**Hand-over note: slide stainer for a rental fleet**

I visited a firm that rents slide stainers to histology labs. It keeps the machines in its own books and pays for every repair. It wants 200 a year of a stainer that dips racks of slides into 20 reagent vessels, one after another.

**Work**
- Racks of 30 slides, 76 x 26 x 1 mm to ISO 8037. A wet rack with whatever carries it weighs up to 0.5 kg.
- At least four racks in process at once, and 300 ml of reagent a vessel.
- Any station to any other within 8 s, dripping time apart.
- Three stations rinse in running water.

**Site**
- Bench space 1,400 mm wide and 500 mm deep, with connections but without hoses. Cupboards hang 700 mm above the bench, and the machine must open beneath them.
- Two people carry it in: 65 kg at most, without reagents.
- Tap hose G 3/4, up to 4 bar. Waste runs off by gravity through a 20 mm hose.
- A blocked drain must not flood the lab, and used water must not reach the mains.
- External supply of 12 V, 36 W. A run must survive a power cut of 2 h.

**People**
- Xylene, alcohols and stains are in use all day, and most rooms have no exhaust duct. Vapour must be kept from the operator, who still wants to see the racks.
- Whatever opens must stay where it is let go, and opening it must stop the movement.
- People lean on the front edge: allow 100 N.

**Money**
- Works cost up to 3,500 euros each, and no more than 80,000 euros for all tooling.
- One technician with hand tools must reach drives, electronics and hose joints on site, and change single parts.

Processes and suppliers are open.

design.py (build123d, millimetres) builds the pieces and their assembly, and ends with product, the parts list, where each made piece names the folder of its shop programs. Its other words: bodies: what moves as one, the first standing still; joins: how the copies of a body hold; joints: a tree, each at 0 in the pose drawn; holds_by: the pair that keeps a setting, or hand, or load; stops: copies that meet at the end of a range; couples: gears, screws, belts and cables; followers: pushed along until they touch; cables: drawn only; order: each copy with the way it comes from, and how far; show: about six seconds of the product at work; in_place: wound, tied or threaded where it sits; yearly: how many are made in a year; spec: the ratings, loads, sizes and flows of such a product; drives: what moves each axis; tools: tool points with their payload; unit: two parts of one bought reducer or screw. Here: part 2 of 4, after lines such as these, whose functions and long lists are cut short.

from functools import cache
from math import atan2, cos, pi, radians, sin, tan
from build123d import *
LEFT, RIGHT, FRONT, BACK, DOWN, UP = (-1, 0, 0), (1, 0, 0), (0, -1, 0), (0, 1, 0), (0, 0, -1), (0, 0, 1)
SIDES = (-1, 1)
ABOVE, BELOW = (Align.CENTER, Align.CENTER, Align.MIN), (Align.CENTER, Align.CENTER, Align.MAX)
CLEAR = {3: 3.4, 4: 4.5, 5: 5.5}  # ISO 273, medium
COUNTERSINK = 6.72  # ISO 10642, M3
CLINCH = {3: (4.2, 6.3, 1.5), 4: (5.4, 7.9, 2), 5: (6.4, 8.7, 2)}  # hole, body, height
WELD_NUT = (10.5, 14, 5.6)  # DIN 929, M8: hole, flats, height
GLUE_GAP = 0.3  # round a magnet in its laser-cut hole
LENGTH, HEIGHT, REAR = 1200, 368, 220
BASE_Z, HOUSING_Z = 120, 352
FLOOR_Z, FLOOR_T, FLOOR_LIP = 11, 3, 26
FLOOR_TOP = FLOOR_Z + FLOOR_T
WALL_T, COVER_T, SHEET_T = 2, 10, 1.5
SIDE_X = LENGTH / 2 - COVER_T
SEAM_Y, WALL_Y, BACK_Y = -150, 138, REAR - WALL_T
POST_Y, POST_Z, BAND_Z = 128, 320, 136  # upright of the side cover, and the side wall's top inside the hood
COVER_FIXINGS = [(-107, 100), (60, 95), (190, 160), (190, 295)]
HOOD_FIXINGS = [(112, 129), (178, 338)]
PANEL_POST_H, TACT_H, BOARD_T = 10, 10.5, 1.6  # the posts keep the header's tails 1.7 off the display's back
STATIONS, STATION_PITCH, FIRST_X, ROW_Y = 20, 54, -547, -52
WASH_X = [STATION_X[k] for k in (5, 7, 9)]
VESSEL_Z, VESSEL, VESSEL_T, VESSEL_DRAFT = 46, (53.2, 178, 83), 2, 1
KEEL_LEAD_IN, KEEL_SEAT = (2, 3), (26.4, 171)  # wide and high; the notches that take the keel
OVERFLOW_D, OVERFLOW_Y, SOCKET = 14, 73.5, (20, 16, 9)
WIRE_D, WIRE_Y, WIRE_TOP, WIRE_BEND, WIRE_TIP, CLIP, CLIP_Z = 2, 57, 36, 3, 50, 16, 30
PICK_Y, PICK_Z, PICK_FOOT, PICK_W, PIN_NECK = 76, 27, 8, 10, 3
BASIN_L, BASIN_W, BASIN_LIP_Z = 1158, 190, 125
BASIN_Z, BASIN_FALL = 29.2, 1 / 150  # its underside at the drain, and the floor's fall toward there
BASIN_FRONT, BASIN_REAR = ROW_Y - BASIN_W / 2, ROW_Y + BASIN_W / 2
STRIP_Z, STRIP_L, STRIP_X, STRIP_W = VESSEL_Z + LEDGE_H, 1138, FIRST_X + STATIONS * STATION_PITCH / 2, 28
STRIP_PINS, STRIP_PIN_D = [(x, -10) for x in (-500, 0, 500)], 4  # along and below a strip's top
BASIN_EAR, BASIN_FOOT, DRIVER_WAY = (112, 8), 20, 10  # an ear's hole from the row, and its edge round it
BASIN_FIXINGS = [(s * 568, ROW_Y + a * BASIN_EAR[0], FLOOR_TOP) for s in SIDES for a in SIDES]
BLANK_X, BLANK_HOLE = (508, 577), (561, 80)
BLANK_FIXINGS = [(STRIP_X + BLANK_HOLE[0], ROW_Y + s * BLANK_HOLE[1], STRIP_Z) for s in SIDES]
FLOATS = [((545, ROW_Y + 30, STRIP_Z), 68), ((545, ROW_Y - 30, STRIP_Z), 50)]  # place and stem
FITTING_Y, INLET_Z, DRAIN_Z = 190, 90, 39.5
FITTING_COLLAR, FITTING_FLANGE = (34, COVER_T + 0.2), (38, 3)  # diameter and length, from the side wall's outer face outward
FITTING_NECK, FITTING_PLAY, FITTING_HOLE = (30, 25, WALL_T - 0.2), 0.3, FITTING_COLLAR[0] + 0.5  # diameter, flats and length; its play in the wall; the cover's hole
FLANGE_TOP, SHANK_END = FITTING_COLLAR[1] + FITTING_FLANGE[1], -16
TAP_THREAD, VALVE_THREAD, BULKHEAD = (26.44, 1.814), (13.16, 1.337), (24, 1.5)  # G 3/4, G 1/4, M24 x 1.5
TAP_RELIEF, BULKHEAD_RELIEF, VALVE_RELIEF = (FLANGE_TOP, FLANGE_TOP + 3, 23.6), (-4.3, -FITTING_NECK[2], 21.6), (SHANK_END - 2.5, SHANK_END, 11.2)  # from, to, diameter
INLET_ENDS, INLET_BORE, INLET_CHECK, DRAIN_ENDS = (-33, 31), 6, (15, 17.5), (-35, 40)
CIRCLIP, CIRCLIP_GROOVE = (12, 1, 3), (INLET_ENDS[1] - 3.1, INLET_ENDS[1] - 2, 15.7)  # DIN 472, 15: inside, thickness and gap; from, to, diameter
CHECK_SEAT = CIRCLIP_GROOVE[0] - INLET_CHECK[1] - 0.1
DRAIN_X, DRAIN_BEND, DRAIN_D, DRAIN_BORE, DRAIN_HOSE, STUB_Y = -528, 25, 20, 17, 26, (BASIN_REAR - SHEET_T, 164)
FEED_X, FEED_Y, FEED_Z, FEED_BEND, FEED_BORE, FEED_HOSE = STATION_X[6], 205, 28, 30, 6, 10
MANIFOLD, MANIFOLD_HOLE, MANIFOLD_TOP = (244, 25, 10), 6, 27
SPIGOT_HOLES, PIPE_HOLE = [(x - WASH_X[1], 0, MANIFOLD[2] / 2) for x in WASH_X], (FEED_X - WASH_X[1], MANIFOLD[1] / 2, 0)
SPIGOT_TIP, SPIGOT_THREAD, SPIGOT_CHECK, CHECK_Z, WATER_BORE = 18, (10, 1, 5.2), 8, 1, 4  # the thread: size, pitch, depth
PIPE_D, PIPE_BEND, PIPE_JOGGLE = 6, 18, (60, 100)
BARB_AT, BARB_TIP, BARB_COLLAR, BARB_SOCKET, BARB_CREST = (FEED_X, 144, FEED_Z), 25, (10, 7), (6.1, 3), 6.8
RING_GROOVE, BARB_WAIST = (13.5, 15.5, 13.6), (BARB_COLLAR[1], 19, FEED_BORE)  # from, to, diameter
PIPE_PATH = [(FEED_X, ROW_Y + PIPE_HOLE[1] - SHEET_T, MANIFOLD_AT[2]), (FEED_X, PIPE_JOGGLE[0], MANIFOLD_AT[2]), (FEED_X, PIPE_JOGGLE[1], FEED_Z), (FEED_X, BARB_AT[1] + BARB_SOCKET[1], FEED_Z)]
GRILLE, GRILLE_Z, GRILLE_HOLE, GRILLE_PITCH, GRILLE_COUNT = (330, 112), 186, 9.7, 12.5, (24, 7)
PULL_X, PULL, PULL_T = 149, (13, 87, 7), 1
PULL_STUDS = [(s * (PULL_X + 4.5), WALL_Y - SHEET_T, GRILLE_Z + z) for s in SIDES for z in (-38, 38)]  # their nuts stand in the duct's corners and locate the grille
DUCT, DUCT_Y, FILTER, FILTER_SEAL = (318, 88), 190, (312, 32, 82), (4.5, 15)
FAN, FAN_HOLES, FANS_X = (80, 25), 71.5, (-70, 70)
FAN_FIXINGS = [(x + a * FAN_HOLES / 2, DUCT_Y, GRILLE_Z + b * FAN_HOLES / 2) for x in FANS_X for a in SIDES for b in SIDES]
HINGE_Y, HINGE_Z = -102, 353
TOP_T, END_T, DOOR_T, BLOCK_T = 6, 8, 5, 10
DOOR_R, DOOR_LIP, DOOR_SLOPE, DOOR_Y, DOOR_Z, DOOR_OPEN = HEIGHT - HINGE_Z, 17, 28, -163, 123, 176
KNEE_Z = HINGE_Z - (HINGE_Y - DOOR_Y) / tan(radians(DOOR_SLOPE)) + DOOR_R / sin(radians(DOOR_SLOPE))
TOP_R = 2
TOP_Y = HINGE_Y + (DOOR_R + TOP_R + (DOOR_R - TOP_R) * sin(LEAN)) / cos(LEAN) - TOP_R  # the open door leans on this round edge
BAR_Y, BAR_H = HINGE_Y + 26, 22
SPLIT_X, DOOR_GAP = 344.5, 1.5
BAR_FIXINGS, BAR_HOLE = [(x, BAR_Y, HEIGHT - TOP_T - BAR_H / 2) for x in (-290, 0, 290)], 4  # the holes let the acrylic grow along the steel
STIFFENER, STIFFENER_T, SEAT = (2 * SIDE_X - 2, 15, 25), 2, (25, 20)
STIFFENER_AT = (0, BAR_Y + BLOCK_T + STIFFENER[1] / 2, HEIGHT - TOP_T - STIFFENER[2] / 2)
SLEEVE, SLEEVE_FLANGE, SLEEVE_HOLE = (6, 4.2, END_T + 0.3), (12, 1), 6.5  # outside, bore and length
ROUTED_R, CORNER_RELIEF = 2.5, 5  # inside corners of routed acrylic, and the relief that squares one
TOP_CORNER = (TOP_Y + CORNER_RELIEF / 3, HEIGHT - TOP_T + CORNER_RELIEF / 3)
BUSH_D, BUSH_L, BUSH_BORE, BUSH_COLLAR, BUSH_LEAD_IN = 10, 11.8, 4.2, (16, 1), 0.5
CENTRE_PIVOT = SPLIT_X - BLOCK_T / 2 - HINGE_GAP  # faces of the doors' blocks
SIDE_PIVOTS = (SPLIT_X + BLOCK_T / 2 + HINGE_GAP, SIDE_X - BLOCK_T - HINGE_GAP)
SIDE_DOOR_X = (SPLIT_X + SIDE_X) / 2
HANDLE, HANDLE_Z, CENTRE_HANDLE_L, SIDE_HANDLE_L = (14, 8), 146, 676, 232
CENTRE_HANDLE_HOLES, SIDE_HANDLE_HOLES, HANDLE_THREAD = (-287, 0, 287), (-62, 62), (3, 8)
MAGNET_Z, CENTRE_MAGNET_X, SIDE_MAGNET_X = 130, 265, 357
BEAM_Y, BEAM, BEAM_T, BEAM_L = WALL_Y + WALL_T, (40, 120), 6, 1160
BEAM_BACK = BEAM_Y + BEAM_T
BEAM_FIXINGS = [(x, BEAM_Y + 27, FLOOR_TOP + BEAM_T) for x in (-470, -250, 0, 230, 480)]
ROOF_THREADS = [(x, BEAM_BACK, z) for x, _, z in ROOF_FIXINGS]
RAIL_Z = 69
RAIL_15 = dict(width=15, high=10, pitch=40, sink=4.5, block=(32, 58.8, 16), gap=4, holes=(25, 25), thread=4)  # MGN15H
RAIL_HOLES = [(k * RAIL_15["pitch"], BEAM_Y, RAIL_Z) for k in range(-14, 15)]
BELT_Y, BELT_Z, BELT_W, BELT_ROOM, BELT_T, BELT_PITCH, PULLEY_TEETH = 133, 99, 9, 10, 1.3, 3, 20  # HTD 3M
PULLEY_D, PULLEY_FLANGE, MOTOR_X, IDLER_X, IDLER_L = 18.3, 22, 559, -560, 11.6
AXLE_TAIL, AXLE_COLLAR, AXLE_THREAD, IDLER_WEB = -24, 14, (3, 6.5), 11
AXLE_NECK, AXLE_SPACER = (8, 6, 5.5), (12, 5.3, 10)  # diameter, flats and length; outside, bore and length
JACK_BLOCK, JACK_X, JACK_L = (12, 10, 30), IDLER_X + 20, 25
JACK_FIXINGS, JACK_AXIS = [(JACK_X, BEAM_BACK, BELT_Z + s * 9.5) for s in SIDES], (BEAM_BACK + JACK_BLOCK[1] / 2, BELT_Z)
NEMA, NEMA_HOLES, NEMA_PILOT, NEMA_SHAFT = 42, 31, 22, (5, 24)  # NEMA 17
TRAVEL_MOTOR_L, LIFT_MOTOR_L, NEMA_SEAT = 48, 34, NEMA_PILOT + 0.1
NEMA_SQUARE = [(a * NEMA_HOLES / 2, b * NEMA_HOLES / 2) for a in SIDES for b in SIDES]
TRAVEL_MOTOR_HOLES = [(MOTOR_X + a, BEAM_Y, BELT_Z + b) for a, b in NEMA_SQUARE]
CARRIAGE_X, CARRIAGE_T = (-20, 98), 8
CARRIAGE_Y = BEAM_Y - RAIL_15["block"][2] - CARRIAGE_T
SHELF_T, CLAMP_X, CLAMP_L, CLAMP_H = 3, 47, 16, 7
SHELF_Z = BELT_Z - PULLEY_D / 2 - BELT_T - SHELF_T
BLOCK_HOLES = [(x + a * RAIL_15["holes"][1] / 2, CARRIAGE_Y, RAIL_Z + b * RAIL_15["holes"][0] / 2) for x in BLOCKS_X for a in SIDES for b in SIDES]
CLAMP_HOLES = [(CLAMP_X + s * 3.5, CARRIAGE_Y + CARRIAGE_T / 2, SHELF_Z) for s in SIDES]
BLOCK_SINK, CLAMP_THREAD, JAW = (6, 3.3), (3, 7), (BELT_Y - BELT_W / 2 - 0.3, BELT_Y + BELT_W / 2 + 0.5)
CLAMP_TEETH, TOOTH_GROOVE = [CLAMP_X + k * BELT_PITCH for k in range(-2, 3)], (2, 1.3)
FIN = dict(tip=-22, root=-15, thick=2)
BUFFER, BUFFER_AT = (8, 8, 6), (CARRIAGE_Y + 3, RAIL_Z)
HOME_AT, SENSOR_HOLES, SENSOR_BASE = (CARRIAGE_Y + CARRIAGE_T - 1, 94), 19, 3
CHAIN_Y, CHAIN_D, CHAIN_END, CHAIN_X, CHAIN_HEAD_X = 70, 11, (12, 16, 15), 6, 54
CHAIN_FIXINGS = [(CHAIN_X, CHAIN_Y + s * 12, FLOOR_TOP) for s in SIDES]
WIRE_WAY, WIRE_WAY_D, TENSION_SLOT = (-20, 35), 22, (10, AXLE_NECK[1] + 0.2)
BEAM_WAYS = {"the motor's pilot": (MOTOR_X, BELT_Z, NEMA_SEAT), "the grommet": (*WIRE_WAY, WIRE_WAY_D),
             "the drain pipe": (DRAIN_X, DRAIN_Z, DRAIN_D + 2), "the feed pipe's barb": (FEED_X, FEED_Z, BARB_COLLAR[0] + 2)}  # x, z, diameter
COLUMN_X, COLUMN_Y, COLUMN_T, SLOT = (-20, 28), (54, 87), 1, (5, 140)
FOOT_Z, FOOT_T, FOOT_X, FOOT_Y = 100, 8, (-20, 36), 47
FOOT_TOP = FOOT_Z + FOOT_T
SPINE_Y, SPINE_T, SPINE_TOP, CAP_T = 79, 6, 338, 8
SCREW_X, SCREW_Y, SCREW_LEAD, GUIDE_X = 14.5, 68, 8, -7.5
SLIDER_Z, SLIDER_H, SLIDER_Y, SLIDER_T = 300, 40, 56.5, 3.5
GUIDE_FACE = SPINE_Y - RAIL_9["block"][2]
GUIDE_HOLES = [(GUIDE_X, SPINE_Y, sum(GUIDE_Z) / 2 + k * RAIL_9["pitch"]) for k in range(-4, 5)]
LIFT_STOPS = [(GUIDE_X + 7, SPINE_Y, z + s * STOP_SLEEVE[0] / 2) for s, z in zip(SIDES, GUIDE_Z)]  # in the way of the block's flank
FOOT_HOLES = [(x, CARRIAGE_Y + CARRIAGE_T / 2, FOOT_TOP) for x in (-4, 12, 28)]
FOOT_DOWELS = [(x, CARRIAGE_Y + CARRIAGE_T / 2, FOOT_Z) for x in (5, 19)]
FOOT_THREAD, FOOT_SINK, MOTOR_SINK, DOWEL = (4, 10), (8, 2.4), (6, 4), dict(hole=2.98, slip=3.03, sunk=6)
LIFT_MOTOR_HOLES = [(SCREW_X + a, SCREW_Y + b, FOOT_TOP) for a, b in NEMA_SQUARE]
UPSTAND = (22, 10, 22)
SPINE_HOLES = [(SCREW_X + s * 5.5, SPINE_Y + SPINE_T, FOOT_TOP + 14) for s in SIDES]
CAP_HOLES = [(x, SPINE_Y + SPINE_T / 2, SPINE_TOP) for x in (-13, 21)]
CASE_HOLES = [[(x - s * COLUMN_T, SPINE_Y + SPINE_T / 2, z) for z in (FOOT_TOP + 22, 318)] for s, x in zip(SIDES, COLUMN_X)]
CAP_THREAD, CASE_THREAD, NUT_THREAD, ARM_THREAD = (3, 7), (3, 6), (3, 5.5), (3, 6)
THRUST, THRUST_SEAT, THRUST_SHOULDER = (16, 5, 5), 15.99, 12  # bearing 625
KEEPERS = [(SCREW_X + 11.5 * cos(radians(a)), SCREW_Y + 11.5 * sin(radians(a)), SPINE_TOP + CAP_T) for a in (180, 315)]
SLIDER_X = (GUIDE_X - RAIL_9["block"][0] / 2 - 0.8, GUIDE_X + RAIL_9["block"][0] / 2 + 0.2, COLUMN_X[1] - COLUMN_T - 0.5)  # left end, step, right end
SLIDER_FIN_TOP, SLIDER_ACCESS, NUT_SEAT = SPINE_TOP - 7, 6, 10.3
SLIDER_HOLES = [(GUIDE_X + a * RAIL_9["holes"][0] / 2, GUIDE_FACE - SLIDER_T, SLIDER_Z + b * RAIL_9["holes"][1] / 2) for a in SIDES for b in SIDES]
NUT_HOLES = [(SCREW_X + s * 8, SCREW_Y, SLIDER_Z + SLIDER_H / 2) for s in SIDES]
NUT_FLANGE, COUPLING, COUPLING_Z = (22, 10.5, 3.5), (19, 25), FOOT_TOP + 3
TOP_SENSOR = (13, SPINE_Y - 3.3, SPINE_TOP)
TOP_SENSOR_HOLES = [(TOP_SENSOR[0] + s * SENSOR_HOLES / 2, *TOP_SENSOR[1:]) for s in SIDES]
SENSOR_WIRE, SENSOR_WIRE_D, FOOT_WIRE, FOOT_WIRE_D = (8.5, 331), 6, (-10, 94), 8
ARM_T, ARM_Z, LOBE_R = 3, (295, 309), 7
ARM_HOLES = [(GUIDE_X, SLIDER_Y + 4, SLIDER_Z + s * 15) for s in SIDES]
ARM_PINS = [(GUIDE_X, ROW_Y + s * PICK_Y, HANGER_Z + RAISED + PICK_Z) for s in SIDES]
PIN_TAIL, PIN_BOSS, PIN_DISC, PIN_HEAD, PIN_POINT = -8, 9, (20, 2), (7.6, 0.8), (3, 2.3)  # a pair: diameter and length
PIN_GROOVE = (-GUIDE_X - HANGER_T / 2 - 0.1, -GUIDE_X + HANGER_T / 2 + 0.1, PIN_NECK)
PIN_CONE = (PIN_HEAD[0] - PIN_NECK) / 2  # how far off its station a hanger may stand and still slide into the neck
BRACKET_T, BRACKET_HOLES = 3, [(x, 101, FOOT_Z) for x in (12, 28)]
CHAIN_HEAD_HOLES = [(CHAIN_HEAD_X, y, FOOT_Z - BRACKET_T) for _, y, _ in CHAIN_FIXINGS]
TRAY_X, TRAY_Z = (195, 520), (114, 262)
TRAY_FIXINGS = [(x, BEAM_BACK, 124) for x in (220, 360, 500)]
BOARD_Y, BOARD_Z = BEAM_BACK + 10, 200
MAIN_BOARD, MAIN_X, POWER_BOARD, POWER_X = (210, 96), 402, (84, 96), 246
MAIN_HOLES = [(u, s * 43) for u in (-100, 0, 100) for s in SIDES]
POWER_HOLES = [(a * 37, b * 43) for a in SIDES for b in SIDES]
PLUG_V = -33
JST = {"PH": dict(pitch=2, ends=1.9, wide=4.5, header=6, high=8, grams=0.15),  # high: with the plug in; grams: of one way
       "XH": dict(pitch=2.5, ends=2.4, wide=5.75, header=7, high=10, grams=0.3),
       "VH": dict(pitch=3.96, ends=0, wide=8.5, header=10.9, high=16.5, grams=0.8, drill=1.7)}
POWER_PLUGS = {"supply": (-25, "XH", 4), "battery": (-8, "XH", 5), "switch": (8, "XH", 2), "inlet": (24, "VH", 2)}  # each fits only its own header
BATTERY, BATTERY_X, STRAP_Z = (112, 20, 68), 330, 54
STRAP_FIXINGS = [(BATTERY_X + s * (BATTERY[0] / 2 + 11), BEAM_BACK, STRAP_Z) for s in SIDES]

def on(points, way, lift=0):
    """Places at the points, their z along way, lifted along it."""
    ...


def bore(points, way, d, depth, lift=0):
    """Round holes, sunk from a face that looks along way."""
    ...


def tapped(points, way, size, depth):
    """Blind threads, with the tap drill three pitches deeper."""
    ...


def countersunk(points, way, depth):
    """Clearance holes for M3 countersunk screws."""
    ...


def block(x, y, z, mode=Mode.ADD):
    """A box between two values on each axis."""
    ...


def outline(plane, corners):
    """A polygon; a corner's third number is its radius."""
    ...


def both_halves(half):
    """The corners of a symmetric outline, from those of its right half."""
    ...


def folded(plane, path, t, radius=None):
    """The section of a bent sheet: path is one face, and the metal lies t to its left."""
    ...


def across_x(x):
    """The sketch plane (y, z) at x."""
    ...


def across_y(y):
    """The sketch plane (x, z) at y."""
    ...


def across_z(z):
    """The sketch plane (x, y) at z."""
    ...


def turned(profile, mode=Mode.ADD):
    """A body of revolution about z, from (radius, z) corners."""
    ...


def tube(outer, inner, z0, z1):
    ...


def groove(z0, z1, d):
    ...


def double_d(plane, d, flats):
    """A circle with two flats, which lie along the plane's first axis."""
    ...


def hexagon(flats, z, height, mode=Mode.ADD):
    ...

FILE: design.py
def make_wire_clip():
    with BuildPart() as clip:
        with BuildSketch():
            RectangleRounded(CLIP, CLIP, 2)
        extrude(amount=SHEET_T)
    return clip.part


# ======== Basin and water
BASIN_FLOOR = Plane((DRAIN_X, 0, BASIN_Z), x_dir=(1, 0, BASIN_FALL), z_dir=(-BASIN_FALL, 0, 1))  # its underside


def basin_sheet():
    """The basin as it is cut and folded, without its outlet."""
    trough, neck = [(BASIN_FRONT, BASE_Z), (BASIN_FRONT, 0), (BASIN_REAR, 0), (BASIN_REAR, BASE_Z)], BASE_Z - 5
    lip = [(DOOR_Y + DOOR_T, BASIN_LIP_Z - SHEET_T), (BASIN_FRONT, BASIN_LIP_Z - SHEET_T), (BASIN_FRONT, neck)]
    with BuildPart() as basin:
        extrude(folded(Plane(BASIN_FLOOR.origin, x_dir=BACK, z_dir=BASIN_FLOOR.x_dir), trough, SHEET_T), BASIN_L, both=True)
        block((-BASIN_L / 2, BASIN_L / 2), (BASIN_FRONT - 1, BASIN_REAR + 1), (FLOOR_TOP, BASE_Z), Mode.INTERSECT)
        extrude(folded(Plane.YZ, lip, SHEET_T), BASIN_L / 2, both=True)
        bore([(x, ROW_Y, BASIN_Z + (x - DRAIN_X) * BASIN_FALL) for x in WASH_X], -BASIN_FLOOR.z_dir, SOCKET[1], SHEET_T + 2, lift=1)
        bore([(STRIP_X + x, BASIN_REAR, STRIP_Z + z) for x, z in STRIP_PINS], BACK, STRIP_PIN_D, BASIN_W)
    return basin.part


def make_basin():
    """Its front lip laps over the fascia and stops the doors. The floor falls to the outlet, whose bore lies level with it."""
    with BuildPart() as basin:
        add(basin_sheet())
        bore([(DRAIN_X, BASIN_REAR, DRAIN_Z)], BACK, DRAIN_D, SHEET_T)
        with Locations(*on([(DRAIN_X, STUB_Y[0], DRAIN_Z)], FRONT)):
            Cone(DRAIN_D / 2, 0, DRAIN_D / 2 / tan(radians(59)), align=ABOVE, mode=Mode.SUBTRACT)  # the drill's point, in the bend
    return basin.part


def make_basin_end():
    """Closes the basin and stands it on the floor, screwed from above by two ears; its holes let a driver at the side cover's front screw."""
    (y, z), reach = COVER_FIXINGS[0], sum(BASIN_EAR)
    with BuildPart() as end:
        extrude(folded(Plane.XZ, [(-BASIN_FOOT, 0), (SHEET_T, 0), (SHEET_T, BASE_Z - FLOOR_TOP)], SHEET_T), BASIN_W / 2 + 1, both=True)
        extrude(outline(Plane.XY, [(x, y, 3) for x, y in ((-BASIN_FOOT, -reach), (-2 * SHEET_T, -reach), (-2 * SHEET_T, reach), (-BASIN_FOOT, reach))]), SHEET_T, UP)
        bore([(x - BASIN_L / 2, y - ROW_Y, 0) for x, y, _ in BASIN_FIXINGS if x > 0], DOWN, CLEAR[4], SHEET_T)
        bore([(0, s * (y - ROW_Y), z - FLOOR_TOP) for s in SIDES], LEFT, DRIVER_WAY, SHEET_T)
    return end.part


def make_locating_strip():
    """A notch takes each vessel's keel. Pins through its three holes and the basin's place it for welding, and the holes are then plug-welded."""
    wall = BASIN_W / 2 - SHEET_T
    with BuildPart() as strip:
        extrude(folded(Plane.YZ, [(wall, -18), (wall, 0), (wall - STRIP_W, 0)], SHEET_T), STRIP_L / 2, both=True)
        with BuildSketch():
            with GridLocations(STATION_PITCH, 0, STATIONS + 1, 1):
                RectangleRounded(*KEEL_SEAT, 3)
        extrude(amount=-SHEET_T, mode=Mode.SUBTRACT)
        bore([(s * BLANK_HOLE[0], BLANK_HOLE[1], 0) for s in SIDES], UP, CLINCH[3][0], SHEET_T)
        bore([(x, wall, z) for x, z in STRIP_PINS], BACK, STRIP_PIN_D, SHEET_T)
    return strip.part


def make_blank_deck():
    with BuildPart() as deck:
        with BuildSketch(across_z(STRIP_Z)):
            with Locations((sum(BLANK_X) / 2, ROW_Y)):
                RectangleRounded(BLANK_X[1] - BLANK_X[0], VESSEL[1], 3)
        extrude(amount=SHEET_T)
        bore(BLANK_FIXINGS, DOWN, CLEAR[3], SHEET_T)
        bore([p for p, _ in FLOATS], DOWN, 8.4, SHEET_T)
    return deck.part


def make_drain_stub():
    """A rigid pipe from the basin, under the carriage's path and through the beam."""
    with BuildPart() as stub:
        tube(DRAIN_D, DRAIN_BORE, 0, STUB_Y[1] - STUB_Y[0])
    return stub.part


def make_manifold():
    """A rectangular tube under the basin that feeds the three spigots, and hangs by them."""
    with BuildPart() as manifold:
        with BuildSketch(Plane.YZ):
            RectangleRounded(*MANIFOLD[1:], SHEET_T)
            Rectangle(MANIFOLD[1] - 2 * SHEET_T, MANIFOLD[2] - 2 * SHEET_T, mode=Mode.SUBTRACT)
        extrude(amount=MANIFOLD[0] / 2, both=True)
        bore(SPIGOT_HOLES, UP, MANIFOLD_HOLE, SHEET_T)
        bore([PIPE_HOLE], BACK, PIPE_D, SHEET_T)
    return manifold.part


def make_manifold_cap():
    with BuildPart() as cap:
        with BuildSketch():
            RectangleRounded(*MANIFOLD[1:], SHEET_T)
        extrude(amount=SHEET_T)
    return cap.part


def make_feed_pipe():
    """Brings the hose's joint out into the rear housing, where hands reach it; its joggle lifts it over the beam's foot."""
    return hose(PIPE_PATH, PIPE_BEND, PIPE_D, WATER_BORE)


def drill_point(d, z, way=-1, to=WATER_BORE):
    """The corners where a drilled step of diameter d ends at z, and runs on into a smaller bore."""
    return [(d / 2, z), (to / 2, z + way * (d - to) / 2 / tan(radians(70)))]


def make_spigot():
    """Carries the wash vessel's O-ring and a check valve, so that no vessel drains into another or toward the tap.
    It ends under the floor of a plain vessel; at a station that is to hold one, a plug is screwed in instead of the valve."""
    pilot, nose, (size, pitch, deep) = MANIFOLD_HOLE / 2 - 0.05, SOCKET[1] / 2 - 0.1, SPIGOT_THREAD
    with BuildPart() as spigot:
        turned([(WATER_BORE / 2, -SHEET_T), (pilot, -SHEET_T), (pilot, 0), (nose, 0), (nose, SPIGOT_TIP - 1), (nose - 0.6, SPIGOT_TIP), (size / 2, SPIGOT_TIP), (size / 2, SPIGOT_TIP - deep),
                ((size - pitch) / 2, SPIGOT_TIP - deep), *drill_point(size - pitch, SPIGOT_TIP - deep - 3 * pitch, to=SPIGOT_CHECK), *drill_point(SPIGOT_CHECK, CHECK_Z)])
        groove(*RING_GROOVE)
    return spigot.part


def make_barb():
    """For the 6 mm feed hose; its socket is welded on the feed pipe."""
    (wide, high), crest = BARB_COLLAR, BARB_CREST / 2
    with BuildPart() as barb:
        turned([(BARB_SOCKET[0] / 2, 0), (wide / 2, 0), (wide / 2, high), (crest, high), (crest, BARB_WAIST[1] + 1), (FEED_BORE / 2 - 0.3, BARB_TIP), (WATER_BORE / 2, BARB_TIP),
                *drill_point(*BARB_SOCKET, way=1)[::-1]])
        groove(*BARB_WAIST)
    return barb.part


def bulkhead(outside, inside):
    """A fitting between the corners of its two ends. Its collar passes through the cover, so that the nut clamps steel alone, and the flats of its neck key it in the side wall."""
    flange, (collar, high), (neck, flats, long), shank = FITTING_FLANGE[0] / 2, FITTING_COLLAR, FITTING_NECK, BULKHEAD[0] / 2
    turned([*outside, (outside[-1][0], FLANGE_TOP), (flange - 0.8, FLANGE_TOP), (flange, FLANGE_TOP - 0.8), (flange, high), (collar / 2, high), (collar / 2, 0), (shank, 0),
            (shank, SHANK_END + 1), (shank - 1, SHANK_END), (inside[0][0], SHANK_END), *inside])
    groove(*BULKHEAD_RELIEF)
    extrude(double_d(Plane.XY, neck, flats), -long)


def make_inlet_fitting():
    """G 3/4 outside, for the tap hose, with a check valve in its mouth; G 1/4 inside, for the valve."""
    big, small, (tail, tip) = TAP_THREAD[0] / 2, VALVE_THREAD[0] / 2, INLET_ENDS
    with BuildPart() as fitting:
        bulkhead([(0, tip), (big - 1.2, tip), (big, tip - 1.2)], [(small, tail + 1), (small - 1, tail), (0, tail)])
        groove(*TAP_RELIEF)
        groove(*VALVE_RELIEF)
        turned([(0, tip), (INLET_CHECK[0] / 2, tip), *drill_point(INLET_CHECK[0], CHECK_SEAT, to=INLET_BORE), (INLET_BORE / 2, tail), (0, tail)], Mode.SUBTRACT)
        bore([(0, 0, CIRCLIP_GROOVE[1])], UP, CIRCLIP_GROOVE[2], CIRCLIP_GROOVE[1] - CIRCLIP_GROOVE[0])
    return fitting.part


def make_drain_fitting():
    """A spigot for 20 mm hose at each end."""
    spigot, (tail, tip) = DRAIN_D / 2, DRAIN_ENDS
    with BuildPart() as fitting:
        bulkhead([(0, tip), (spigot - 0.6, tip), (spigot, tip - 1.5)], [(spigot, tail + 1.5), (spigot - 0.6, tail), (0, tail)])
        bore([(0, 0, tip)], UP, DRAIN_BORE, tip - tail)
    return fitting.part


# ======== Extraction
def make_grille():
    with BuildPart() as grille:
        with BuildSketch(across_y(WALL_Y)):
            with Locations((0, GRILLE_Z)):
                RectangleRounded(*GRILLE, 6)
                with GridLocations(GRILLE_PITCH, GRILLE_PITCH, *GRILLE_COUNT):
                    Rectangle(GRILLE_HOLE, GRILLE_HOLE, mode=Mode.SUBTRACT)
        extrude(amount=SHEET_T)
        bore(PULL_STUDS, FRONT, CLEAR[3], SHEET_T)
    return grille.part


def make_grille_pull():
    with BuildPart() as pull:
        extrude(folded(Plane.XY, [(PULL_X + PULL[0], -PULL[2]), (PULL_X + PULL[0], 0), (PULL_X, 0)], PULL_T), PULL[1] / 2, both=True)
        bore([(x, 0, z - GRILLE_Z) for x, _, z in PULL_STUDS if x > 0], BACK, 3, PULL_T)
    return pull.part


def make_plenum():
    """Holds the charcoal cassette ahead of the two fans."""
    mouth, wide, high = WALL_Y + WALL_T, DUCT[0] / 2 + SHEET_T, DUCT[1] / 2 + SHEET_T
    with BuildPart() as plenum:
        hat = [(wide + 16, mouth + SHEET_T), (wide, mouth + SHEET_T), (wide, DUCT_Y), (-wide, DUCT_Y), (-wide, mouth + SHEET_T), (-wide - 16, mouth + SHEET_T)]
        extrude(folded(across_z(GRILLE_Z), hat, SHEET_T), high - 2 * SHEET_T, both=True)
        channel = [(mouth, GRILLE_Z - high), (DUCT_Y, GRILLE_Z - high), (DUCT_Y, GRILLE_Z + high), (mouth, GRILLE_Z + high)]
        extrude(folded(Plane.YZ, channel, SHEET_T), wide - 2 * SHEET_T - 0.5, both=True)
        bore([(x, DUCT_Y, GRILLE_Z) for x in FANS_X], BACK, 72, SHEET_T)
        bore(FAN_FIXINGS, BACK, CLINCH[3][0], SHEET_T)
    return plenum.part


# ======== Hood and doors; doors and hinge blocks lie about the hinge axis, shut
def door_path():
    """The outer face of a door, from the lip over the hinge down to the free edge."""
    corner = -DOOR_R * tan(radians(90 - DOOR_SLOPE) / 2)
    return [(DOOR_LIP, DOOR_R), (corner, DOOR_R), (DOOR_Y - HINGE_Y, KNEE_Z - HINGE_Z), (DOOR_Y - HINGE_Y, DOOR_Z - HINGE_Z)]


def door_slope(x):
    """A plane through the hinge axis at x: its first axis runs down the door's slope, its second inward."""
    return Plane((x, 0, 0), x_dir=(0, -sin(radians(DOOR_SLOPE)), -cos(radians(DOOR_SLOPE))), z_dir=RIGHT)


def make_hood_top():
    with BuildPart() as top:
        block((-SIDE_X - END_T, SIDE_X + END_T), (TOP_Y, REAR), (HEIGHT - TOP_T, HEIGHT))
        fillet(top.edges().group_by(Axis.Z)[-1].sort_by(Axis.Y)[0], TOP_R)
    return top.part


def make_hood_end():
    """A relief squares the corner in which the top lies."""
    lip, corner, knee, _ = [(y + HINGE_Y, z + HINGE_Z) for y, z in door_path()]
    with BuildPart() as end:
        extrude(outline(Plane.YZ, [(DOOR_Y, BASE_Z), (POST_Y, BASE_Z, 4.5), (POST_Y, POST_Z, ROUTED_R), (REAR, POST_Z), (REAR, HEIGHT - TOP_T), (TOP_Y, HEIGHT - TOP_T),
                                   (TOP_Y, HEIGHT), (*corner, DOOR_R), (*knee, DOOR_R)]), END_T / 2, both=True)
        bore([(END_T / 2, y, z) for y, z in HOOD_FIXINGS], RIGHT, SLEEVE_HOLE, END_T)
        bore([(END_T / 2, HINGE_Y, HINGE_Z)], RIGHT, CLEAR[4], END_T)
        bore([(END_T / 2, *TOP_CORNER)], RIGHT, CORNER_RELIEF, END_T)
    return end.part


def make_hood_sleeve():
    """Takes the screw's force to the side wall, and leaves the acrylic room to move."""
    (outside, inside, long), (wide, thick) = SLEEVE, SLEEVE_FLANGE
    with BuildPart() as sleeve:
        turned([(inside / 2, 0), (outside / 2 - 0.3, 0), (outside / 2, 0.3), (outside / 2, long), (wide / 2, long), (wide / 2, long + thick), (inside / 2, long + thick)])
    return sleeve.part


def make_hood_bar():
    """Carries the hinges, and is screwed to the stiffener behind it."""
    with BuildPart() as bar:
        block((-SIDE_X, SIDE_X), (BAR_Y, BAR_Y + BLOCK_T), (HEIGHT - TOP_T - BAR_H, HEIGHT - TOP_T))
        bore(BAR_FIXINGS, FRONT, BAR_HOLE, BLOCK_T)
    return bar.part


def make_hood_stiffener():
    """A steel tube from seat to seat under the top's front edge: it carries top and doors, and doesn't creep."""
    with BuildPart() as stiffener:
        with BuildSketch(Plane(STIFFENER_AT, x_dir=BACK, z_dir=RIGHT)):
            RectangleRounded(*STIFFENER[1:], STIFFENER_T)
            Rectangle(STIFFENER[1] - 2 * STIFFENER_T, STIFFENER[2] - 2 * STIFFENER_T, mode=Mode.SUBTRACT)
        extrude(amount=STIFFENER[0] / 2, both=True)
        bore(BAR_FIXINGS, FRONT, 3, STIFFENER_T, lift=-BLOCK_T)
    return stiffener.part


def make_hood_seat():
    """Cemented to the hood's end, under the stiffener."""
    with BuildPart() as seat:
        extrude(outline(Plane.YZ, both_halves([(SEAT[0] / 2, 0), (SEAT[0] / 2, -SEAT[1], 6)])), BLOCK_T / 2, both=True)
    return seat.part


def make_hood_sill():
    """Seats the top's rear edge on the housing."""
    with BuildPart() as sill:
        block((-SIDE_X, SIDE_X), (BACK_Y - 22, BACK_Y - 4), (HOUSING_Z, HEIGHT - TOP_T))
    return sill.part


def make_hood_block():
    neck = HEIGHT - TOP_T - HINGE_Z
    with BuildPart() as hinge:
        with BuildSketch(Plane.YZ) as side:
            Circle(BAR_H - neck)
            with Locations((0, neck)):
                Rectangle(BAR_Y - HINGE_Y, BAR_H, align=(Align.MIN, Align.MAX))
            fillet(side.vertices().sort_by_distance((neck, neck, 0))[0], ROUTED_R)
        extrude(amount=BLOCK_T / 2, both=True)
        bore([(BLOCK_T / 2, 0, 0)], RIGHT, CLEAR[4], BLOCK_T)
    return hinge.part


def make_door_block():
    """Fills the door's top bend and runs a little way down its slope."""
    r = DOOR_R - DOOR_T - 0.05
    with BuildPart() as hinge:
        with BuildSketch(door_slope(0)):
            with BuildLine():
                Polyline((0, -r), (27, -r), (27, 5 - r), (r * cos(radians(60)), r * sin(radians(60))))
                ThreePointArc((r * cos(radians(60)), r * sin(radians(60))), (-r, 0), (0, -r))
            make_face()
            Circle(BUSH_D / 2, mode=Mode.SUBTRACT)
        extrude(amount=BLOCK_T / 2, both=True)
        chamfer([e for e in hinge.edges().filter_by(GeomType.CIRCLE) if e.is_closed], BUSH_LEAD_IN)
    return hinge.part


def make_hinge_bush():
    """The door's block turns on it. In a plain hinge its collar is clamped to the hood's block. In a friction hinge it is turned round:
    disc springs on its collar press the door's block against a cork washer with 230 N, which gives 1.05 N m."""
    barrel, (wide, thick) = BUSH_D / 2 - 0.075, BUSH_COLLAR
    with BuildPart() as bush:
        turned([(BUSH_BORE / 2, 0), (wide / 2, 0), (wide / 2, thick), (barrel, thick), (barrel, BUSH_L - 0.4), (barrel - 0.4, BUSH_L), (BUSH_BORE / 2, BUSH_L)])
    return bush.part


def door(edges, pivots, screws, magnet):
    """A bent sheet whose top corners are notched round the hood's blocks."""
    with BuildPart() as leaf:
        extrude(folded(across_x(edges[0]), door_path(), DOOR_T, DOOR_R - DOOR_T), edges[1] - edges[0], RIGHT)
        for edge, pivot in zip(edges, pivots):
            extrude(outline(door_slope(edge), [(20, -30), (20, 30), (-30, 30), (-30, -30)]), pivot - edge, RIGHT, mode=Mode.SUBTRACT)
        bore([(x, DOOR_Y - HINGE_Y, HANDLE_Z - HINGE_Z) for x in screws], FRONT, 3.6, DOOR_T)
        bore([(magnet, DOOR_Y - HINGE_Y, MAGNET_Z - HINGE_Z)], FRONT, 6 + GLUE_GAP, DOOR_T)
    return leaf.part


def make_centre_door():
    return door((DOOR_GAP - SPLIT_X, SPLIT_X - DOOR_GAP), (-CENTRE_PIVOT, CENTRE_PIVOT), CENTRE_HANDLE_HOLES, CENTRE_MAGNET_X)


def make_right_door():
    return door((SPLIT_X + DOOR_GAP, SIDE_X - DOOR_GAP), SIDE_PIVOTS, [SIDE_DOOR_X + x for x in SIDE_HANDLE_HOLES], SIDE_MAGNET_X)


def make_left_door():
    with BuildPart() as leaf:
        mirror(make_right_door(), Plane.YZ)
    return leaf.part


def handle(length, screws):
    with BuildPart() as strip:
        extrude(outline(Plane.XY, both_halves([(length / 2, 0), (length / 2, -HANDLE[0], 9)])), HANDLE[1] / 2, both=True)
        tapped([(x, 0, 0) for x in screws], BACK, *HANDLE_THREAD)
    return strip.part


def make_centre_handle():
    return handle(CENTRE_HANDLE_L, CENTRE_HANDLE_HOLES)


def make_side_handle():
    return handle(SIDE_HANDLE_L, SIDE_HANDLE_HOLES)


# ======== Travel axis
def make_beam():
    """An angle that carries rail, motor and idler, and passes the pipes and wires under the rail."""
    top = FLOOR_TOP + BEAM[1]
    with BuildPart() as beam:
        extrude(outline(Plane.YZ, [(BEAM_Y, FLOOR_TOP), (BEAM_Y + BEAM[0], FLOOR_TOP), (BEAM_Y + BEAM[0], FLOOR_TOP + BEAM_T), (BEAM_BACK, FLOOR_TOP + BEAM_T),
                                   (BEAM_BACK, top), (BEAM_Y, top)]), BEAM_L / 2, both=True)
        bore(RAIL_HOLES, FRONT, 3, BEAM_T)
        bore(TRAY_FIXINGS + STRAP_FIXINGS + JACK_FIXINGS, BACK, 4, BEAM_T)
        bore(ROOF_THREADS, BACK, 3, BEAM_T)
        countersunk(TRAVEL_MOTOR_HOLES, FRONT, BEAM_T)
        for x, z, d in BEAM_WAYS.values():
            bore([(x, BEAM_Y, z)], FRONT, d, BEAM_T)
        with BuildSketch(across_y(BEAM_Y)):
            with Locations((IDLER_X, BELT_Z)):
                SlotCenterToCenter(*TENSION_SLOT)
        extrude(amount=-BEAM_T, mode=Mode.SUBTRACT)
        bore(BEAM_FIXINGS, UP, CLEAR[5], BEAM_T)
    return beam.part


def make_idler_axle():
    """Two 695 bearings sit on the journal. The flats of its neck slide in the beam's slot, and hold it while the nut on its M5 tail is locked."""
    with BuildPart() as axle:
        turned([(0, AXLE_TAIL), (2, AXLE_TAIL), (2.5, AXLE_TAIL + 0.5), (2.5, 0), (AXLE_COLLAR / 2, 0), (AXLE_COLLAR / 2, 1), (3.5, 1), (3.5, 2.5), (2.503, 2.5), (2.503, IDLER_L - 0.3), (2.2, IDLER_L), (0, IDLER_L)])
        extrude(double_d(Plane.XY, *AXLE_NECK[:2]), -AXLE_NECK[2])
        tapped([(0, 0, IDLER_L)], UP, *AXLE_THREAD)
    return axle.part


def make_tension_block():
    """Behind the beam; its jack screw pushes the spacer on the idler's axle, and so stretches the belt 1.4 a turn."""
    with BuildPart() as jack:
        with Locations((JACK_X, *JACK_AXIS)):
            Box(*JACK_BLOCK)
        bore(JACK_FIXINGS, FRONT, CLEAR[4], JACK_BLOCK[1])
        bore([(JACK_X + JACK_BLOCK[0] / 2, *JACK_AXIS)], RIGHT, 4, JACK_BLOCK[0])
    return jack.part


def make_idler_wheel():
    rim, flange = PULLEY_D / 2, PULLEY_FLANGE / 2
    half = [(IDLER_WEB / 2, 0.5), (6.495, 0.5), (6.495, 5.5), (6.8, 5.8), (flange, 5.8), (flange, BELT_ROOM / 2), (rim, BELT_ROOM / 2)]
    with BuildPart() as wheel:
        turned(half + [(r, -z) for r, z in half[::-1]])
    return wheel.part

def make_carriage():
    """Joins the two blocks; the column stands on its tower, and its fin breaks the home sensor's beam."""
    low, back = RAIL_Z - RAIL_15["block"][0] / 2, CARRIAGE_Y + CARRIAGE_T
    fin = [(-12, HOME_AT[1] + 3), (FIN["tip"], HOME_AT[1] + 3), (FIN["tip"], HOME_AT[1] - 2), (-12, HOME_AT[1] - 2)]
    with BuildPart() as carriage:
        extrude(outline(across_y(back), [(CARRIAGE_X[0], low, 2), (CARRIAGE_X[1], low, 2), (CARRIAGE_X[1], SHELF_Z, 2), (FOOT_X[1], SHELF_Z, 2.5), (FOOT_X[1], FOOT_Z),
                                         (-12, FOOT_Z), (*fin[0], 2.5), fin[1], fin[2], (*fin[3], 2.5), (-12, SHELF_Z, 2.5), (CARRIAGE_X[0], SHELF_Z, 2)]), CARRIAGE_T, FRONT)
        block((FIN["tip"], FIN["root"]), (CARRIAGE_Y, back - FIN["thick"]), (SHELF_Z + 3, FOOT_Z), Mode.SUBTRACT)
        bore(BLOCK_HOLES, FRONT, CLEAR[3], CARRIAGE_T)
        bore(BLOCK_HOLES, FRONT, *BLOCK_SINK)
        tapped([(x, y, FOOT_Z) for x, y, _ in FOOT_HOLES], UP, *FOOT_THREAD)
        tapped(CLAMP_HOLES, UP, *CLAMP_THREAD)
        bore(FOOT_DOWELS, UP, DOWEL["hole"], DOWEL["sunk"])
        bore(FOOT_DOWELS, UP, DOWEL["hole"] - 0.2, DOWEL["sunk"] + 0.6)
    return carriage.part


def clamp_plate(z, thickness):
    with BuildSketch(across_z(z)) as sketch:
        with Locations((CLAMP_X, CARRIAGE_Y)):
            RectangleRounded(CLAMP_L, JAW[1] - CARRIAGE_Y, 2, align=(Align.CENTER, Align.MIN))
    extrude(sketch.sketch, thickness)
    bore([(x, y, z) for x, y, _ in CLAMP_HOLES], DOWN, CLEAR[3], thickness)


def make_belt_shelf():
    with BuildPart() as shelf:
        clamp_plate(SHELF_Z, SHELF_T)
    return shelf.part


def make_belt_clamp():
    """Its heel bears on the shelf, and the grooves of its jaw take five teeth of the endless belt."""
    z = SHELF_Z + SHELF_T
    with BuildPart() as clamp:
        clamp_plate(z, CLAMP_H)
        block((CLAMP_X - CLAMP_L, CLAMP_X + CLAMP_L), JAW, (z, z + BELT_T), Mode.SUBTRACT)
        with BuildSketch(across_z(z)):
            with Locations(*[(x, JAW[1]) for x in CLAMP_TEETH]):
                SlotCenterToCenter(2 * (JAW[1] - JAW[0]), TOOTH_GROOVE[0], rotation=90)
        extrude(amount=BELT_T + TOOTH_GROOVE[1], mode=Mode.SUBTRACT)
    return clamp.part


def make_chain_bracket():
    """Hangs under the foot and carries the cable chain's moving end."""
    with BuildPart() as bracket:
        extrude(outline(across_z(FOOT_Z), [(5, 94, 2), (CHAIN_HEAD_X - 8, 94, 3), (CHAIN_HEAD_X - 8, CHAIN_Y - 18, 2), (CHAIN_HEAD_X + 7, CHAIN_Y - 18, 2),
                                           (CHAIN_HEAD_X + 7, 108, 8), (5, 108, 2)]), BRACKET_T, DOWN)
        bore(BRACKET_HOLES, UP, CLEAR[3], BRACKET_T)
        bore(CHAIN_HEAD_HOLES, DOWN, 3, BRACKET_T)
    return bracket.part


# ======== Column
def make_column_foot():
    """The motor hangs under it, and the spine is screwed to its upstand."""
    back = SPINE_Y + SPINE_T
    with BuildPart() as foot:
        extrude(outline(across_z(FOOT_Z), [(x, y, 2) for x, y in ((FOOT_X[0], FOOT_Y), (FOOT_X[1], FOOT_Y), (FOOT_X[1], CARRIAGE_Y + CARRIAGE_T + 1),
                                                                  (FOOT_X[0], CARRIAGE_Y + CARRIAGE_T + 1))]), FOOT_T, UP)
        block((SCREW_X - UPSTAND[0] / 2, SCREW_X + UPSTAND[0] / 2), (back, back + UPSTAND[1]), (FOOT_TOP, FOOT_TOP + UPSTAND[2]))
        bore([(SCREW_X, SCREW_Y, FOOT_TOP)], UP, NEMA_SEAT, FOOT_T)
        bore(LIFT_MOTOR_HOLES, UP, CLEAR[3], FOOT_T)
        bore(LIFT_MOTOR_HOLES, UP, *MOTOR_SINK)
        bore(FOOT_HOLES, UP, CLEAR[4], FOOT_T)
        bore(FOOT_HOLES, UP, *FOOT_SINK)
        bore(FOOT_DOWELS, DOWN, DOWEL["slip"], FOOT_T)
        bore(BRACKET_HOLES, DOWN, 3, FOOT_T)
        bore([(*FOOT_WIRE, FOOT_TOP)], UP, FOOT_WIRE_D, FOOT_T)
        bore(SPINE_HOLES, FRONT, CLEAR[4], UPSTAND[1])
    return foot.part


def make_spine():
    """Carries the lift rail, the cap and the cover."""
    with BuildPart() as spine:
        block((COLUMN_X[0] + COLUMN_T, COLUMN_X[1] - COLUMN_T), (SPINE_Y, SPINE_Y + SPINE_T), (FOOT_TOP, SPINE_TOP))
        bore(GUIDE_HOLES, FRONT, 3, SPINE_T)
        bore(LIFT_STOPS, FRONT, 4, SPINE_T)
        bore(SPINE_HOLES, BACK, 4, SPINE_T)
        bore([(SENSOR_WIRE[0], SPINE_Y, SENSOR_WIRE[1])], FRONT, SENSOR_WIRE_D, SPINE_T)
        tapped(CAP_HOLES, UP, *CAP_THREAD)
        for way, holes in zip((LEFT, RIGHT), CASE_HOLES):
            tapped(holes, way, *CASE_THREAD)
    return spine.part


def make_column_cap():
    """The lift screw hangs from the 625 bearing in it, which two washers keep on its shoulder."""
    top, inset = SPINE_TOP + CAP_T, COLUMN_T + 0.4
    with BuildPart() as cap:
        x, y = (COLUMN_X[0] + inset, COLUMN_X[1] - inset), (COLUMN_Y[0] + inset, SPINE_Y + SPINE_T + 1)
        extrude(outline(across_z(SPINE_TOP), [(u, v, 1.5) for u, v in ((x[0], y[0]), (x[1], y[0]), (x[1], y[1]), (x[0], y[1]))]), CAP_T, UP)
        bore([(SCREW_X, SCREW_Y, top)], UP, THRUST_SHOULDER, CAP_T)
        bore([(SCREW_X, SCREW_Y, top)], UP, THRUST_SEAT, THRUST[2])
        with Locations((SCREW_X, SCREW_Y, top)):
            Cone(THRUST_SEAT / 2, THRUST_SEAT / 2 + 0.3, 0.3, align=BELOW, mode=Mode.SUBTRACT)
        bore(CAP_HOLES, DOWN, CLEAR[3], CAP_T)
        bore(TOP_SENSOR_HOLES, DOWN, 3, CAP_T)
        bore(KEEPERS, UP, 4, CAP_T)
    return cap.part


def make_column_cover():
    """It hangs on the spine, clear of the foot, and so takes none of the arm's load."""
    (x0, x1), (y0, y1), slot, low = COLUMN_X, COLUMN_Y, GUIDE_X - ARM_T / 2, FOOT_TOP + 1
    with BuildPart() as cover:
        extrude(folded(across_z(low), [(x0, y1), (x0, y0), (x1, y0), (x1, y1)], COLUMN_T), SPINE_TOP + CAP_T - low, UP)
        with BuildSketch(across_y(y0)):
            with Locations((slot, SLOT[1])):
                SlotOverall(HEIGHT, SLOT[0], rotation=90, align=(Align.MIN, Align.CENTER))
        extrude(amount=-COLUMN_T, mode=Mode.SUBTRACT)
        for way, holes in zip((LEFT, RIGHT), CASE_HOLES):
            bore(holes, way, CLEAR[3], COLUMN_T, lift=COLUMN_T)
    return cover.part


def make_slider():
    """Joins block, nut and arm; its fin breaks the top sensor's beam."""
    low, top, (left, shoulder, right) = SLIDER_Z - SLIDER_H / 2, SLIDER_Z + SLIDER_H / 2, SLIDER_X
    with BuildPart() as slider:
        extrude(outline(across_z(low), [(left, GUIDE_FACE), (left, GUIDE_FACE - SLIDER_T), (GUIDE_X, GUIDE_FACE - SLIDER_T), (GUIDE_X, SLIDER_Y), (right, SLIDER_Y),
                                        (right, SPINE_Y - 1), (shoulder, SPINE_Y - 1), (shoulder, GUIDE_FACE)]), SLIDER_H, UP)
        block((TOP_SENSOR[0] - 1.25, TOP_SENSOR[0] + 1.25), (SPINE_Y - 5, SPINE_Y - 1), (top, SLIDER_FIN_TOP))
        bore([(SCREW_X, SCREW_Y, top)], UP, NUT_SEAT, SLIDER_H)
        bore(SLIDER_HOLES, FRONT, CLEAR[3], SLIDER_T)
        bore(SLIDER_HOLES[2:], BACK, SLIDER_ACCESS, GUIDE_FACE - SLIDER_Y)
        tapped(NUT_HOLES, UP, *NUT_THREAD)
        tapped(ARM_HOLES, LEFT, *ARM_THREAD)
    return slider.part


def make_arm():
    (low, top), (_, front, pin_z), rear = ARM_Z, ARM_PINS[0], ARM_PINS[1][1]
    tab, ears = (SLIDER_Y - 0.5, GUIDE_FACE - SLIDER_T - 0.2), (SLIDER_Z - SLIDER_H / 2, SLIDER_Z + SLIDER_H / 2)
    tip, round_tip = pin_z - LOBE_R, LOBE_R - 0.5
    with BuildPart() as arm:
        extrude(outline(across_x(GUIDE_X), [
            (tab[1], ears[0]), (tab[1], ears[1]), (tab[0], ears[1], 1), (tab[0], top, 0.8), (front - LOBE_R, top, 8), (front - LOBE_R, tip, round_tip), (front + LOBE_R, tip, round_tip),
            (front + LOBE_R, low, 4), (rear - LOBE_R, low, 4), (rear - LOBE_R, tip, round_tip), (rear + LOBE_R, tip, round_tip), (rear + LOBE_R, low, 4), (tab[0], low, 0.8), (tab[0], ears[0], 1)]), ARM_T, LEFT)
        bore(ARM_HOLES, RIGHT, 3.2, ARM_T)
        bore(ARM_PINS, RIGHT, 4.1, ARM_T)
    return arm.part


def make_arm_pin():
    """As the arm rises, the hanger slides down the head's cone into the neck, against the disc, which keeps it from rocking by more than 1.3 degrees."""
    (face, root, _), boss, disc, head = PIN_GROOVE, PIN_BOSS / 2, PIN_DISC[0] / 2, PIN_HEAD[0] / 2
    back, crest, tip = face - PIN_DISC[1], root + PIN_CONE, root + PIN_CONE + PIN_HEAD[1] + PIN_POINT[1]
    with BuildPart() as pin:
        turned([(0, PIN_TAIL), (1.5, PIN_TAIL), (2, PIN_TAIL + 0.5), (2, 0), (boss, 0), (boss, back), (disc, back), (disc, face), (PIN_NECK / 2, face), (PIN_NECK / 2, root),
                (head, crest), (head, crest + PIN_HEAD[1]), (PIN_POINT[0] / 2, tip), (0, tip)])
    return pin.part


# ======== Electrics
def board_plane(x):
    """A board's underside, its parts toward the rear panel."""
    return Plane((x, BOARD_Y, BOARD_Z), x_dir=LEFT, z_dir=BACK)


def board_fixings():
    return [tuple(board_plane(x).from_local_coords(p)) for x, holes in ((MAIN_X, MAIN_HOLES), (POWER_X, POWER_HOLES)) for p in holes]


def make_board_tray():
    with BuildPart() as tray:
        extrude(folded(across_x(TRAY_X[0]), [(BEAM_BACK + 16, TRAY_Z[1]), (BEAM_BACK, TRAY_Z[1]), (BEAM_BACK, TRAY_Z[0])], SHEET_T), TRAY_X[1] - TRAY_X[0], RIGHT)
        bore(TRAY_FIXINGS, FRONT, CLEAR[4], SHEET_T)
        bore(board_fixings(), BACK, CLINCH[3][0], BOARD_Y - BEAM_BACK)
    return tray.part


def bare_board(size, holes):
    with BuildPart() as board:
        with BuildSketch():
            RectangleRounded(*size, 2)
            with Locations(*holes):
                Circle(1.6, mode=Mode.SUBTRACT)
        extrude(amount=BOARD_T)
    return board.part


def make_main_board():
    return bare_board(MAIN_BOARD, MAIN_HOLES)


def make_power_board():
    """With the holes for the inlet header's thick pins."""
    u, series, _ = POWER_PLUGS["inlet"]
    with BuildPart() as board:
        add(bare_board(POWER_BOARD, POWER_HOLES))
        bore([(u + s * JST[series]["pitch"] / 2, PLUG_V, BOARD_T) for s in SIDES], UP, JST[series]["drill"], BOARD_T)
    return board.part


def make_battery_strap():
    """Round the pack, with a tongue over its top."""
    half, face, top = BATTERY[0] / 2 + 0.1, BEAM_BACK + BATTERY[1], FLOOR_TOP + BEAM_T + BATTERY[2]
    path = [(-half - 17, BEAM_BACK), (-half, BEAM_BACK), (-half, face), (half, face), (half, BEAM_BACK), (half + 17, BEAM_BACK)]
    with BuildPart() as strap:
        extrude(folded(across_z(STRAP_Z), [(BATTERY_X + x, y) for x, y in path], SHEET_T), 12, both=True)
        extrude(folded(across_x(BATTERY_X), [(face - 14, top), (face, top), (face, STRAP_Z)], SHEET_T), 15, both=True)
        bore(STRAP_FIXINGS, FRONT, CLEAR[4], SHEET_T)
    return strap.part


# ======== Standard parts
@cache
def standard(name):
    """A screw, nut or other standard part, from its designation."""
    kind, size = name.split()
    d, length = ([float(n) for n in size.lstrip("M").split("x")] + [0])[:2]
    with BuildPart() as part:
        if kind in ("ISO4762", "ISO7380", "ISO4026", "TAPPING"):
            tip, sharp = (0.8 * d, 0.1 * d) if kind == "TAPPING" else (0.12 * d, 0.38 * d)
            wide = {"ISO4762": 1.5 * d + 1, "ISO4026": d}.get(kind, 1.9 * d) / 2
            head = {"ISO4762": [(wide, 0), (wide, 0.9 * d), (wide - 0.1 * d, d), (0, d)], "ISO4026": [(0, 0)],
                    "ISO7380": [(wide, 0), (wide, 0.08 * d), (0.7 * wide, 0.38 * d, 0.8 * d), (0.4 * wide, 0.55 * d), (0, 0.55 * d)],
                    "TAPPING": [(wide, 0), (wide, 0.5 * d), (0.65 * wide, 0.83 * d), (0, 0.83 * d)]}[kind]
            turned([(0, -length), (sharp, -length), (d / 2, tip - length), (d / 2, 0), *head])
            hexagon(d * {"ISO4762": 0.8, "ISO4026": 0.5}.get(kind, 0.62), head[-1][1], -0.4 * d, Mode.SUBTRACT)
        elif kind == "ISO10642":
            turned([(0, -length), (0.38 * d, -length), (d / 2, 0.12 * d - length), (d / 2, (d - COUNTERSINK) / 2), (COUNTERSINK / 2, 0), (0, 0)])
            hexagon(2, 0, -0.4 * d, Mode.SUBTRACT)
        elif kind in ("ISO4032", "ISO4035", "ISO10511"):
            flats, high = {3: (5.5, 2.4), 4: (7, 3.2), 5: (8, 4.7), 8: (13, 4), 24: (36, 12)}[d]
            hexagon(flats, 0, high)
            edge = 0.09 * flats
            turned([(d / 2, 0), (flats / 2, 0), (0.6 * flats, edge), (0.6 * flats, high - edge), (flats / 2, high), (d / 2, high)], Mode.INTERSECT)
            if kind == "ISO10511":
                top = {4: 5, 5: 6.2}[d]
                turned([(d / 2, high), (0.47 * flats, high), (0.4 * flats, top), (d / 2, top)])
        elif kind in ("ISO7089", "NYLON"):
            tube(*{3: (7, 3.2, 0, 0.5), 4: (9, 4.3, 0, 0.8), 5: (10, 5.3, 0, 1)}[d])
        elif kind == "CLINCH":
            hole, wide, high = CLINCH[d]
            turned([(d / 2, -0.9), (hole / 2, -0.9), (hole / 2, 0), (wide / 2, 0), (wide / 2, high), (d / 2, high)])
        elif kind == "STANDOFF":
            tube(CLINCH[d][0], d, 0, length)
        elif kind == "ORING":
            Torus((d + length) / 2, length / 2)
        else:
            Cylinder(d / 2, length, align=ABOVE)
    return part.part


def ring(outer, inner, high):
    with BuildPart() as part:
        tube(outer, inner, 0, high)
    return part.part


def make_foot():
    with BuildPart() as foot:
        turned([(0, 0), (18, 0), (18, 4), (15, 7), (4, 7), (4, 24), (0, 24)])
        hexagon(13, 7, FLOOR_Z - 7)
    return foot.part


def make_foot_nut():
    with BuildPart() as nut:
        hexagon(WELD_NUT[1], 0, WELD_NUT[2])
        Cylinder(WELD_NUT[0] / 2 - 0.05, 0.9, align=BELOW)
        bore([(0, 0, WELD_NUT[2])], UP, 8, 8)
    return nut.part


def stepper_case(length):
    """The mounting face is at z = 0."""
    with BuildPart() as case:
        Box(NEMA, NEMA, length, align=BELOW)
        chamfer(case.edges().filter_by(Axis.Z), 4)
        Cylinder(NEMA_PILOT / 2 - 0.02, 2, align=ABOVE)
        bore([(0, 0, -8)], UP, 26, length - 16)
        bore([(0, 0, 2)], UP, NEMA_SHAFT[0] + 0.04, length)
        bore([(a, b, 0) for a, b in NEMA_SQUARE], UP, 3, 4.5)
    return case.part


def stepper_rotor(length):
    shaft, reach = NEMA_SHAFT[0] / 2, NEMA_SHAFT[1]
    with BuildPart() as rotor:
        turned([(0, 3 - length), (shaft, 3 - length), (shaft, 8.05 - length), (12.8, 8.05 - length), (12.8, -8.05), (shaft, -8.05), (shaft, reach), (0, reach)])
        block((shaft - 0.5, shaft + 1), (-shaft, shaft), (9, reach), Mode.SUBTRACT)
    return rotor.part


def make_pulley():
    rim, flange, hole = PULLEY_D / 2, PULLEY_FLANGE / 2, NEMA_SHAFT[0] / 2 + 0.01
    with BuildPart() as pulley:
        turned([(hole, -6), (flange, -6), (flange, -5), (rim, -5), (rim, 5), (flange, 5), (flange, 6), (7, 6), (7, 12), (hole, 12)])
        bore([(7, 0, 9)], RIGHT, 3, 6)
    return pulley.part


def make_belt():
    with BuildPart() as belt:
        with BuildSketch():
            SlotCenterToCenter(MOTOR_X - IDLER_X, PULLEY_D + 2 * BELT_T)
            SlotCenterToCenter(MOTOR_X - IDLER_X, PULLEY_D, mode=Mode.SUBTRACT)
        extrude(amount=BELT_W / 2, both=True)
    return belt.part


def rail_section(size, play=0):
    wide, high = size["width"] / 2 + play, size["high"]
    return outline(Plane.YZ, both_halves([(wide, 0), (wide, 0.55 * high), (wide - 0.1 * high, 0.7 * high), (wide, 0.85 * high), (wide, high + play)]))


def profile_rail(size, length, holes):
    """Along x, on its seat at z = 0."""
    with BuildPart() as rail:
        extrude(rail_section(size), length / 2, both=True)
        tops = [((k - (holes - 1) / 2) * size["pitch"], 0, size["high"]) for k in range(holes)]
        bore(tops, UP, 3.5, size["high"])
        bore(tops, UP, 6, size["sink"])
    return rail.part


def rail_block(size):
    wide, long, high = size["block"]
    with BuildPart() as runner:
        block((-0.37 * long, 0.37 * long), (-wide / 2, wide / 2), (size["gap"], high))
        block((-long / 2, long / 2), (0.3 - wide / 2, wide / 2 - 0.3), (size["gap"], high - 0.3))  # end caps and wipers
        extrude(rail_section(size, 0.03), long, both=True, mode=Mode.SUBTRACT)
        bore([(a * size["holes"][1] / 2, b * size["holes"][0] / 2, high) for a in SIDES for b in SIDES], UP, 3, size["thread"])
    return runner.part


def make_lift_screw():
    """Tr8 x 8, with a 5 mm end for the coupling, and a journal and M5 end for the bearing."""
    low, seat = FOOT_Z + NEMA_SHAFT[1] + 0.5, SPINE_TOP + CAP_T - THRUST[2]
    with BuildPart() as screw:
        turned([(0, low), (2.5, low), (2.5, COUPLING_Z + COUPLING[1]), (4, COUPLING_Z + COUPLING[1]), (4, seat), (2.5, seat), (2.5, seat + 12), (0, seat + 12)])
    return screw.part


def make_lift_nut():
    with BuildPart() as nut:
        with BuildSketch():
            Circle(NUT_FLANGE[0] / 2)
            Rectangle(*NUT_FLANGE[:2], mode=Mode.INTERSECT)
        extrude(amount=NUT_FLANGE[2])
        Cylinder(5.1, 12, align=BELOW)
        bore([(0, 0, NUT_FLANGE[2])], UP, 8.08, 20)
        bore([(x - SCREW_X, 0, 0) for x, _, _ in NUT_HOLES], DOWN, 3.2, NUT_FLANGE[2])
    return nut.part


def make_coupling():
    with BuildPart() as coupling:
        tube(COUPLING[0], NEMA_SHAFT[0], 0, COUPLING[1])
        for z in (9, 12, 15):
            turned([(5, z), (10, z), (10, z + 0.8), (5, z + 0.8)], Mode.SUBTRACT)
    return coupling.part


def make_buffer():
    with BuildPart() as buffer:
        turned([(0, -BUFFER[2]), (1.5, -BUFFER[2]), (1.5, 0), (BUFFER[0] / 2, 0), (BUFFER[0] / 2, BUFFER[1], 1), (0, BUFFER[1])])
    return buffer.part


def make_light_barrier():
    with BuildPart() as sensor:
        extrude(outline(Plane.XZ, both_halves([(13, 0), (13, SENSOR_BASE), (6.4, SENSOR_BASE), (6.4, 10.6), (2.3, 10.6), (2.3, SENSOR_BASE)])), 3.25, both=True)
        bore([(s * SENSOR_HOLES / 2, 0, 0) for s in SIDES], DOWN, 3.2, SENSOR_BASE)
    return sensor.part


def make_chain_end():
    with BuildPart() as end:
        Box(*CHAIN_END, align=ABOVE)
        Box(CHAIN_END[0], 32, 2.5, align=ABOVE)
        bore([(CHAIN_END[0] / 2, 0, CHAIN_END[2] / 2)], RIGHT, CHAIN_D + 1, CHAIN_END[0])
        bore([(0, y - CHAIN_Y, 0) for _, y, _ in CHAIN_FIXINGS], DOWN, 3.2, 2.5)
    return end.part


def grommet(hole, inner, wall):
    seat = hole / 2
    with BuildPart() as part:
        turned([(inner / 2, -1.5), (seat + 1.5, -1.5), (seat + 1.5, 0), (seat, 0), (seat, wall), (seat + 0.6, wall), (seat - 0.5, wall + 2), (inner / 2, wall + 2)])
    return part.part


def make_wire_bush():
    with BuildPart() as bush:
        tube(SENSOR_WIRE_D + 0.2, 3, -SPINE_T, 0)
        tube(SENSOR_WIRE_D + 2.5, 3, 0, 1.5)
    return bush.part
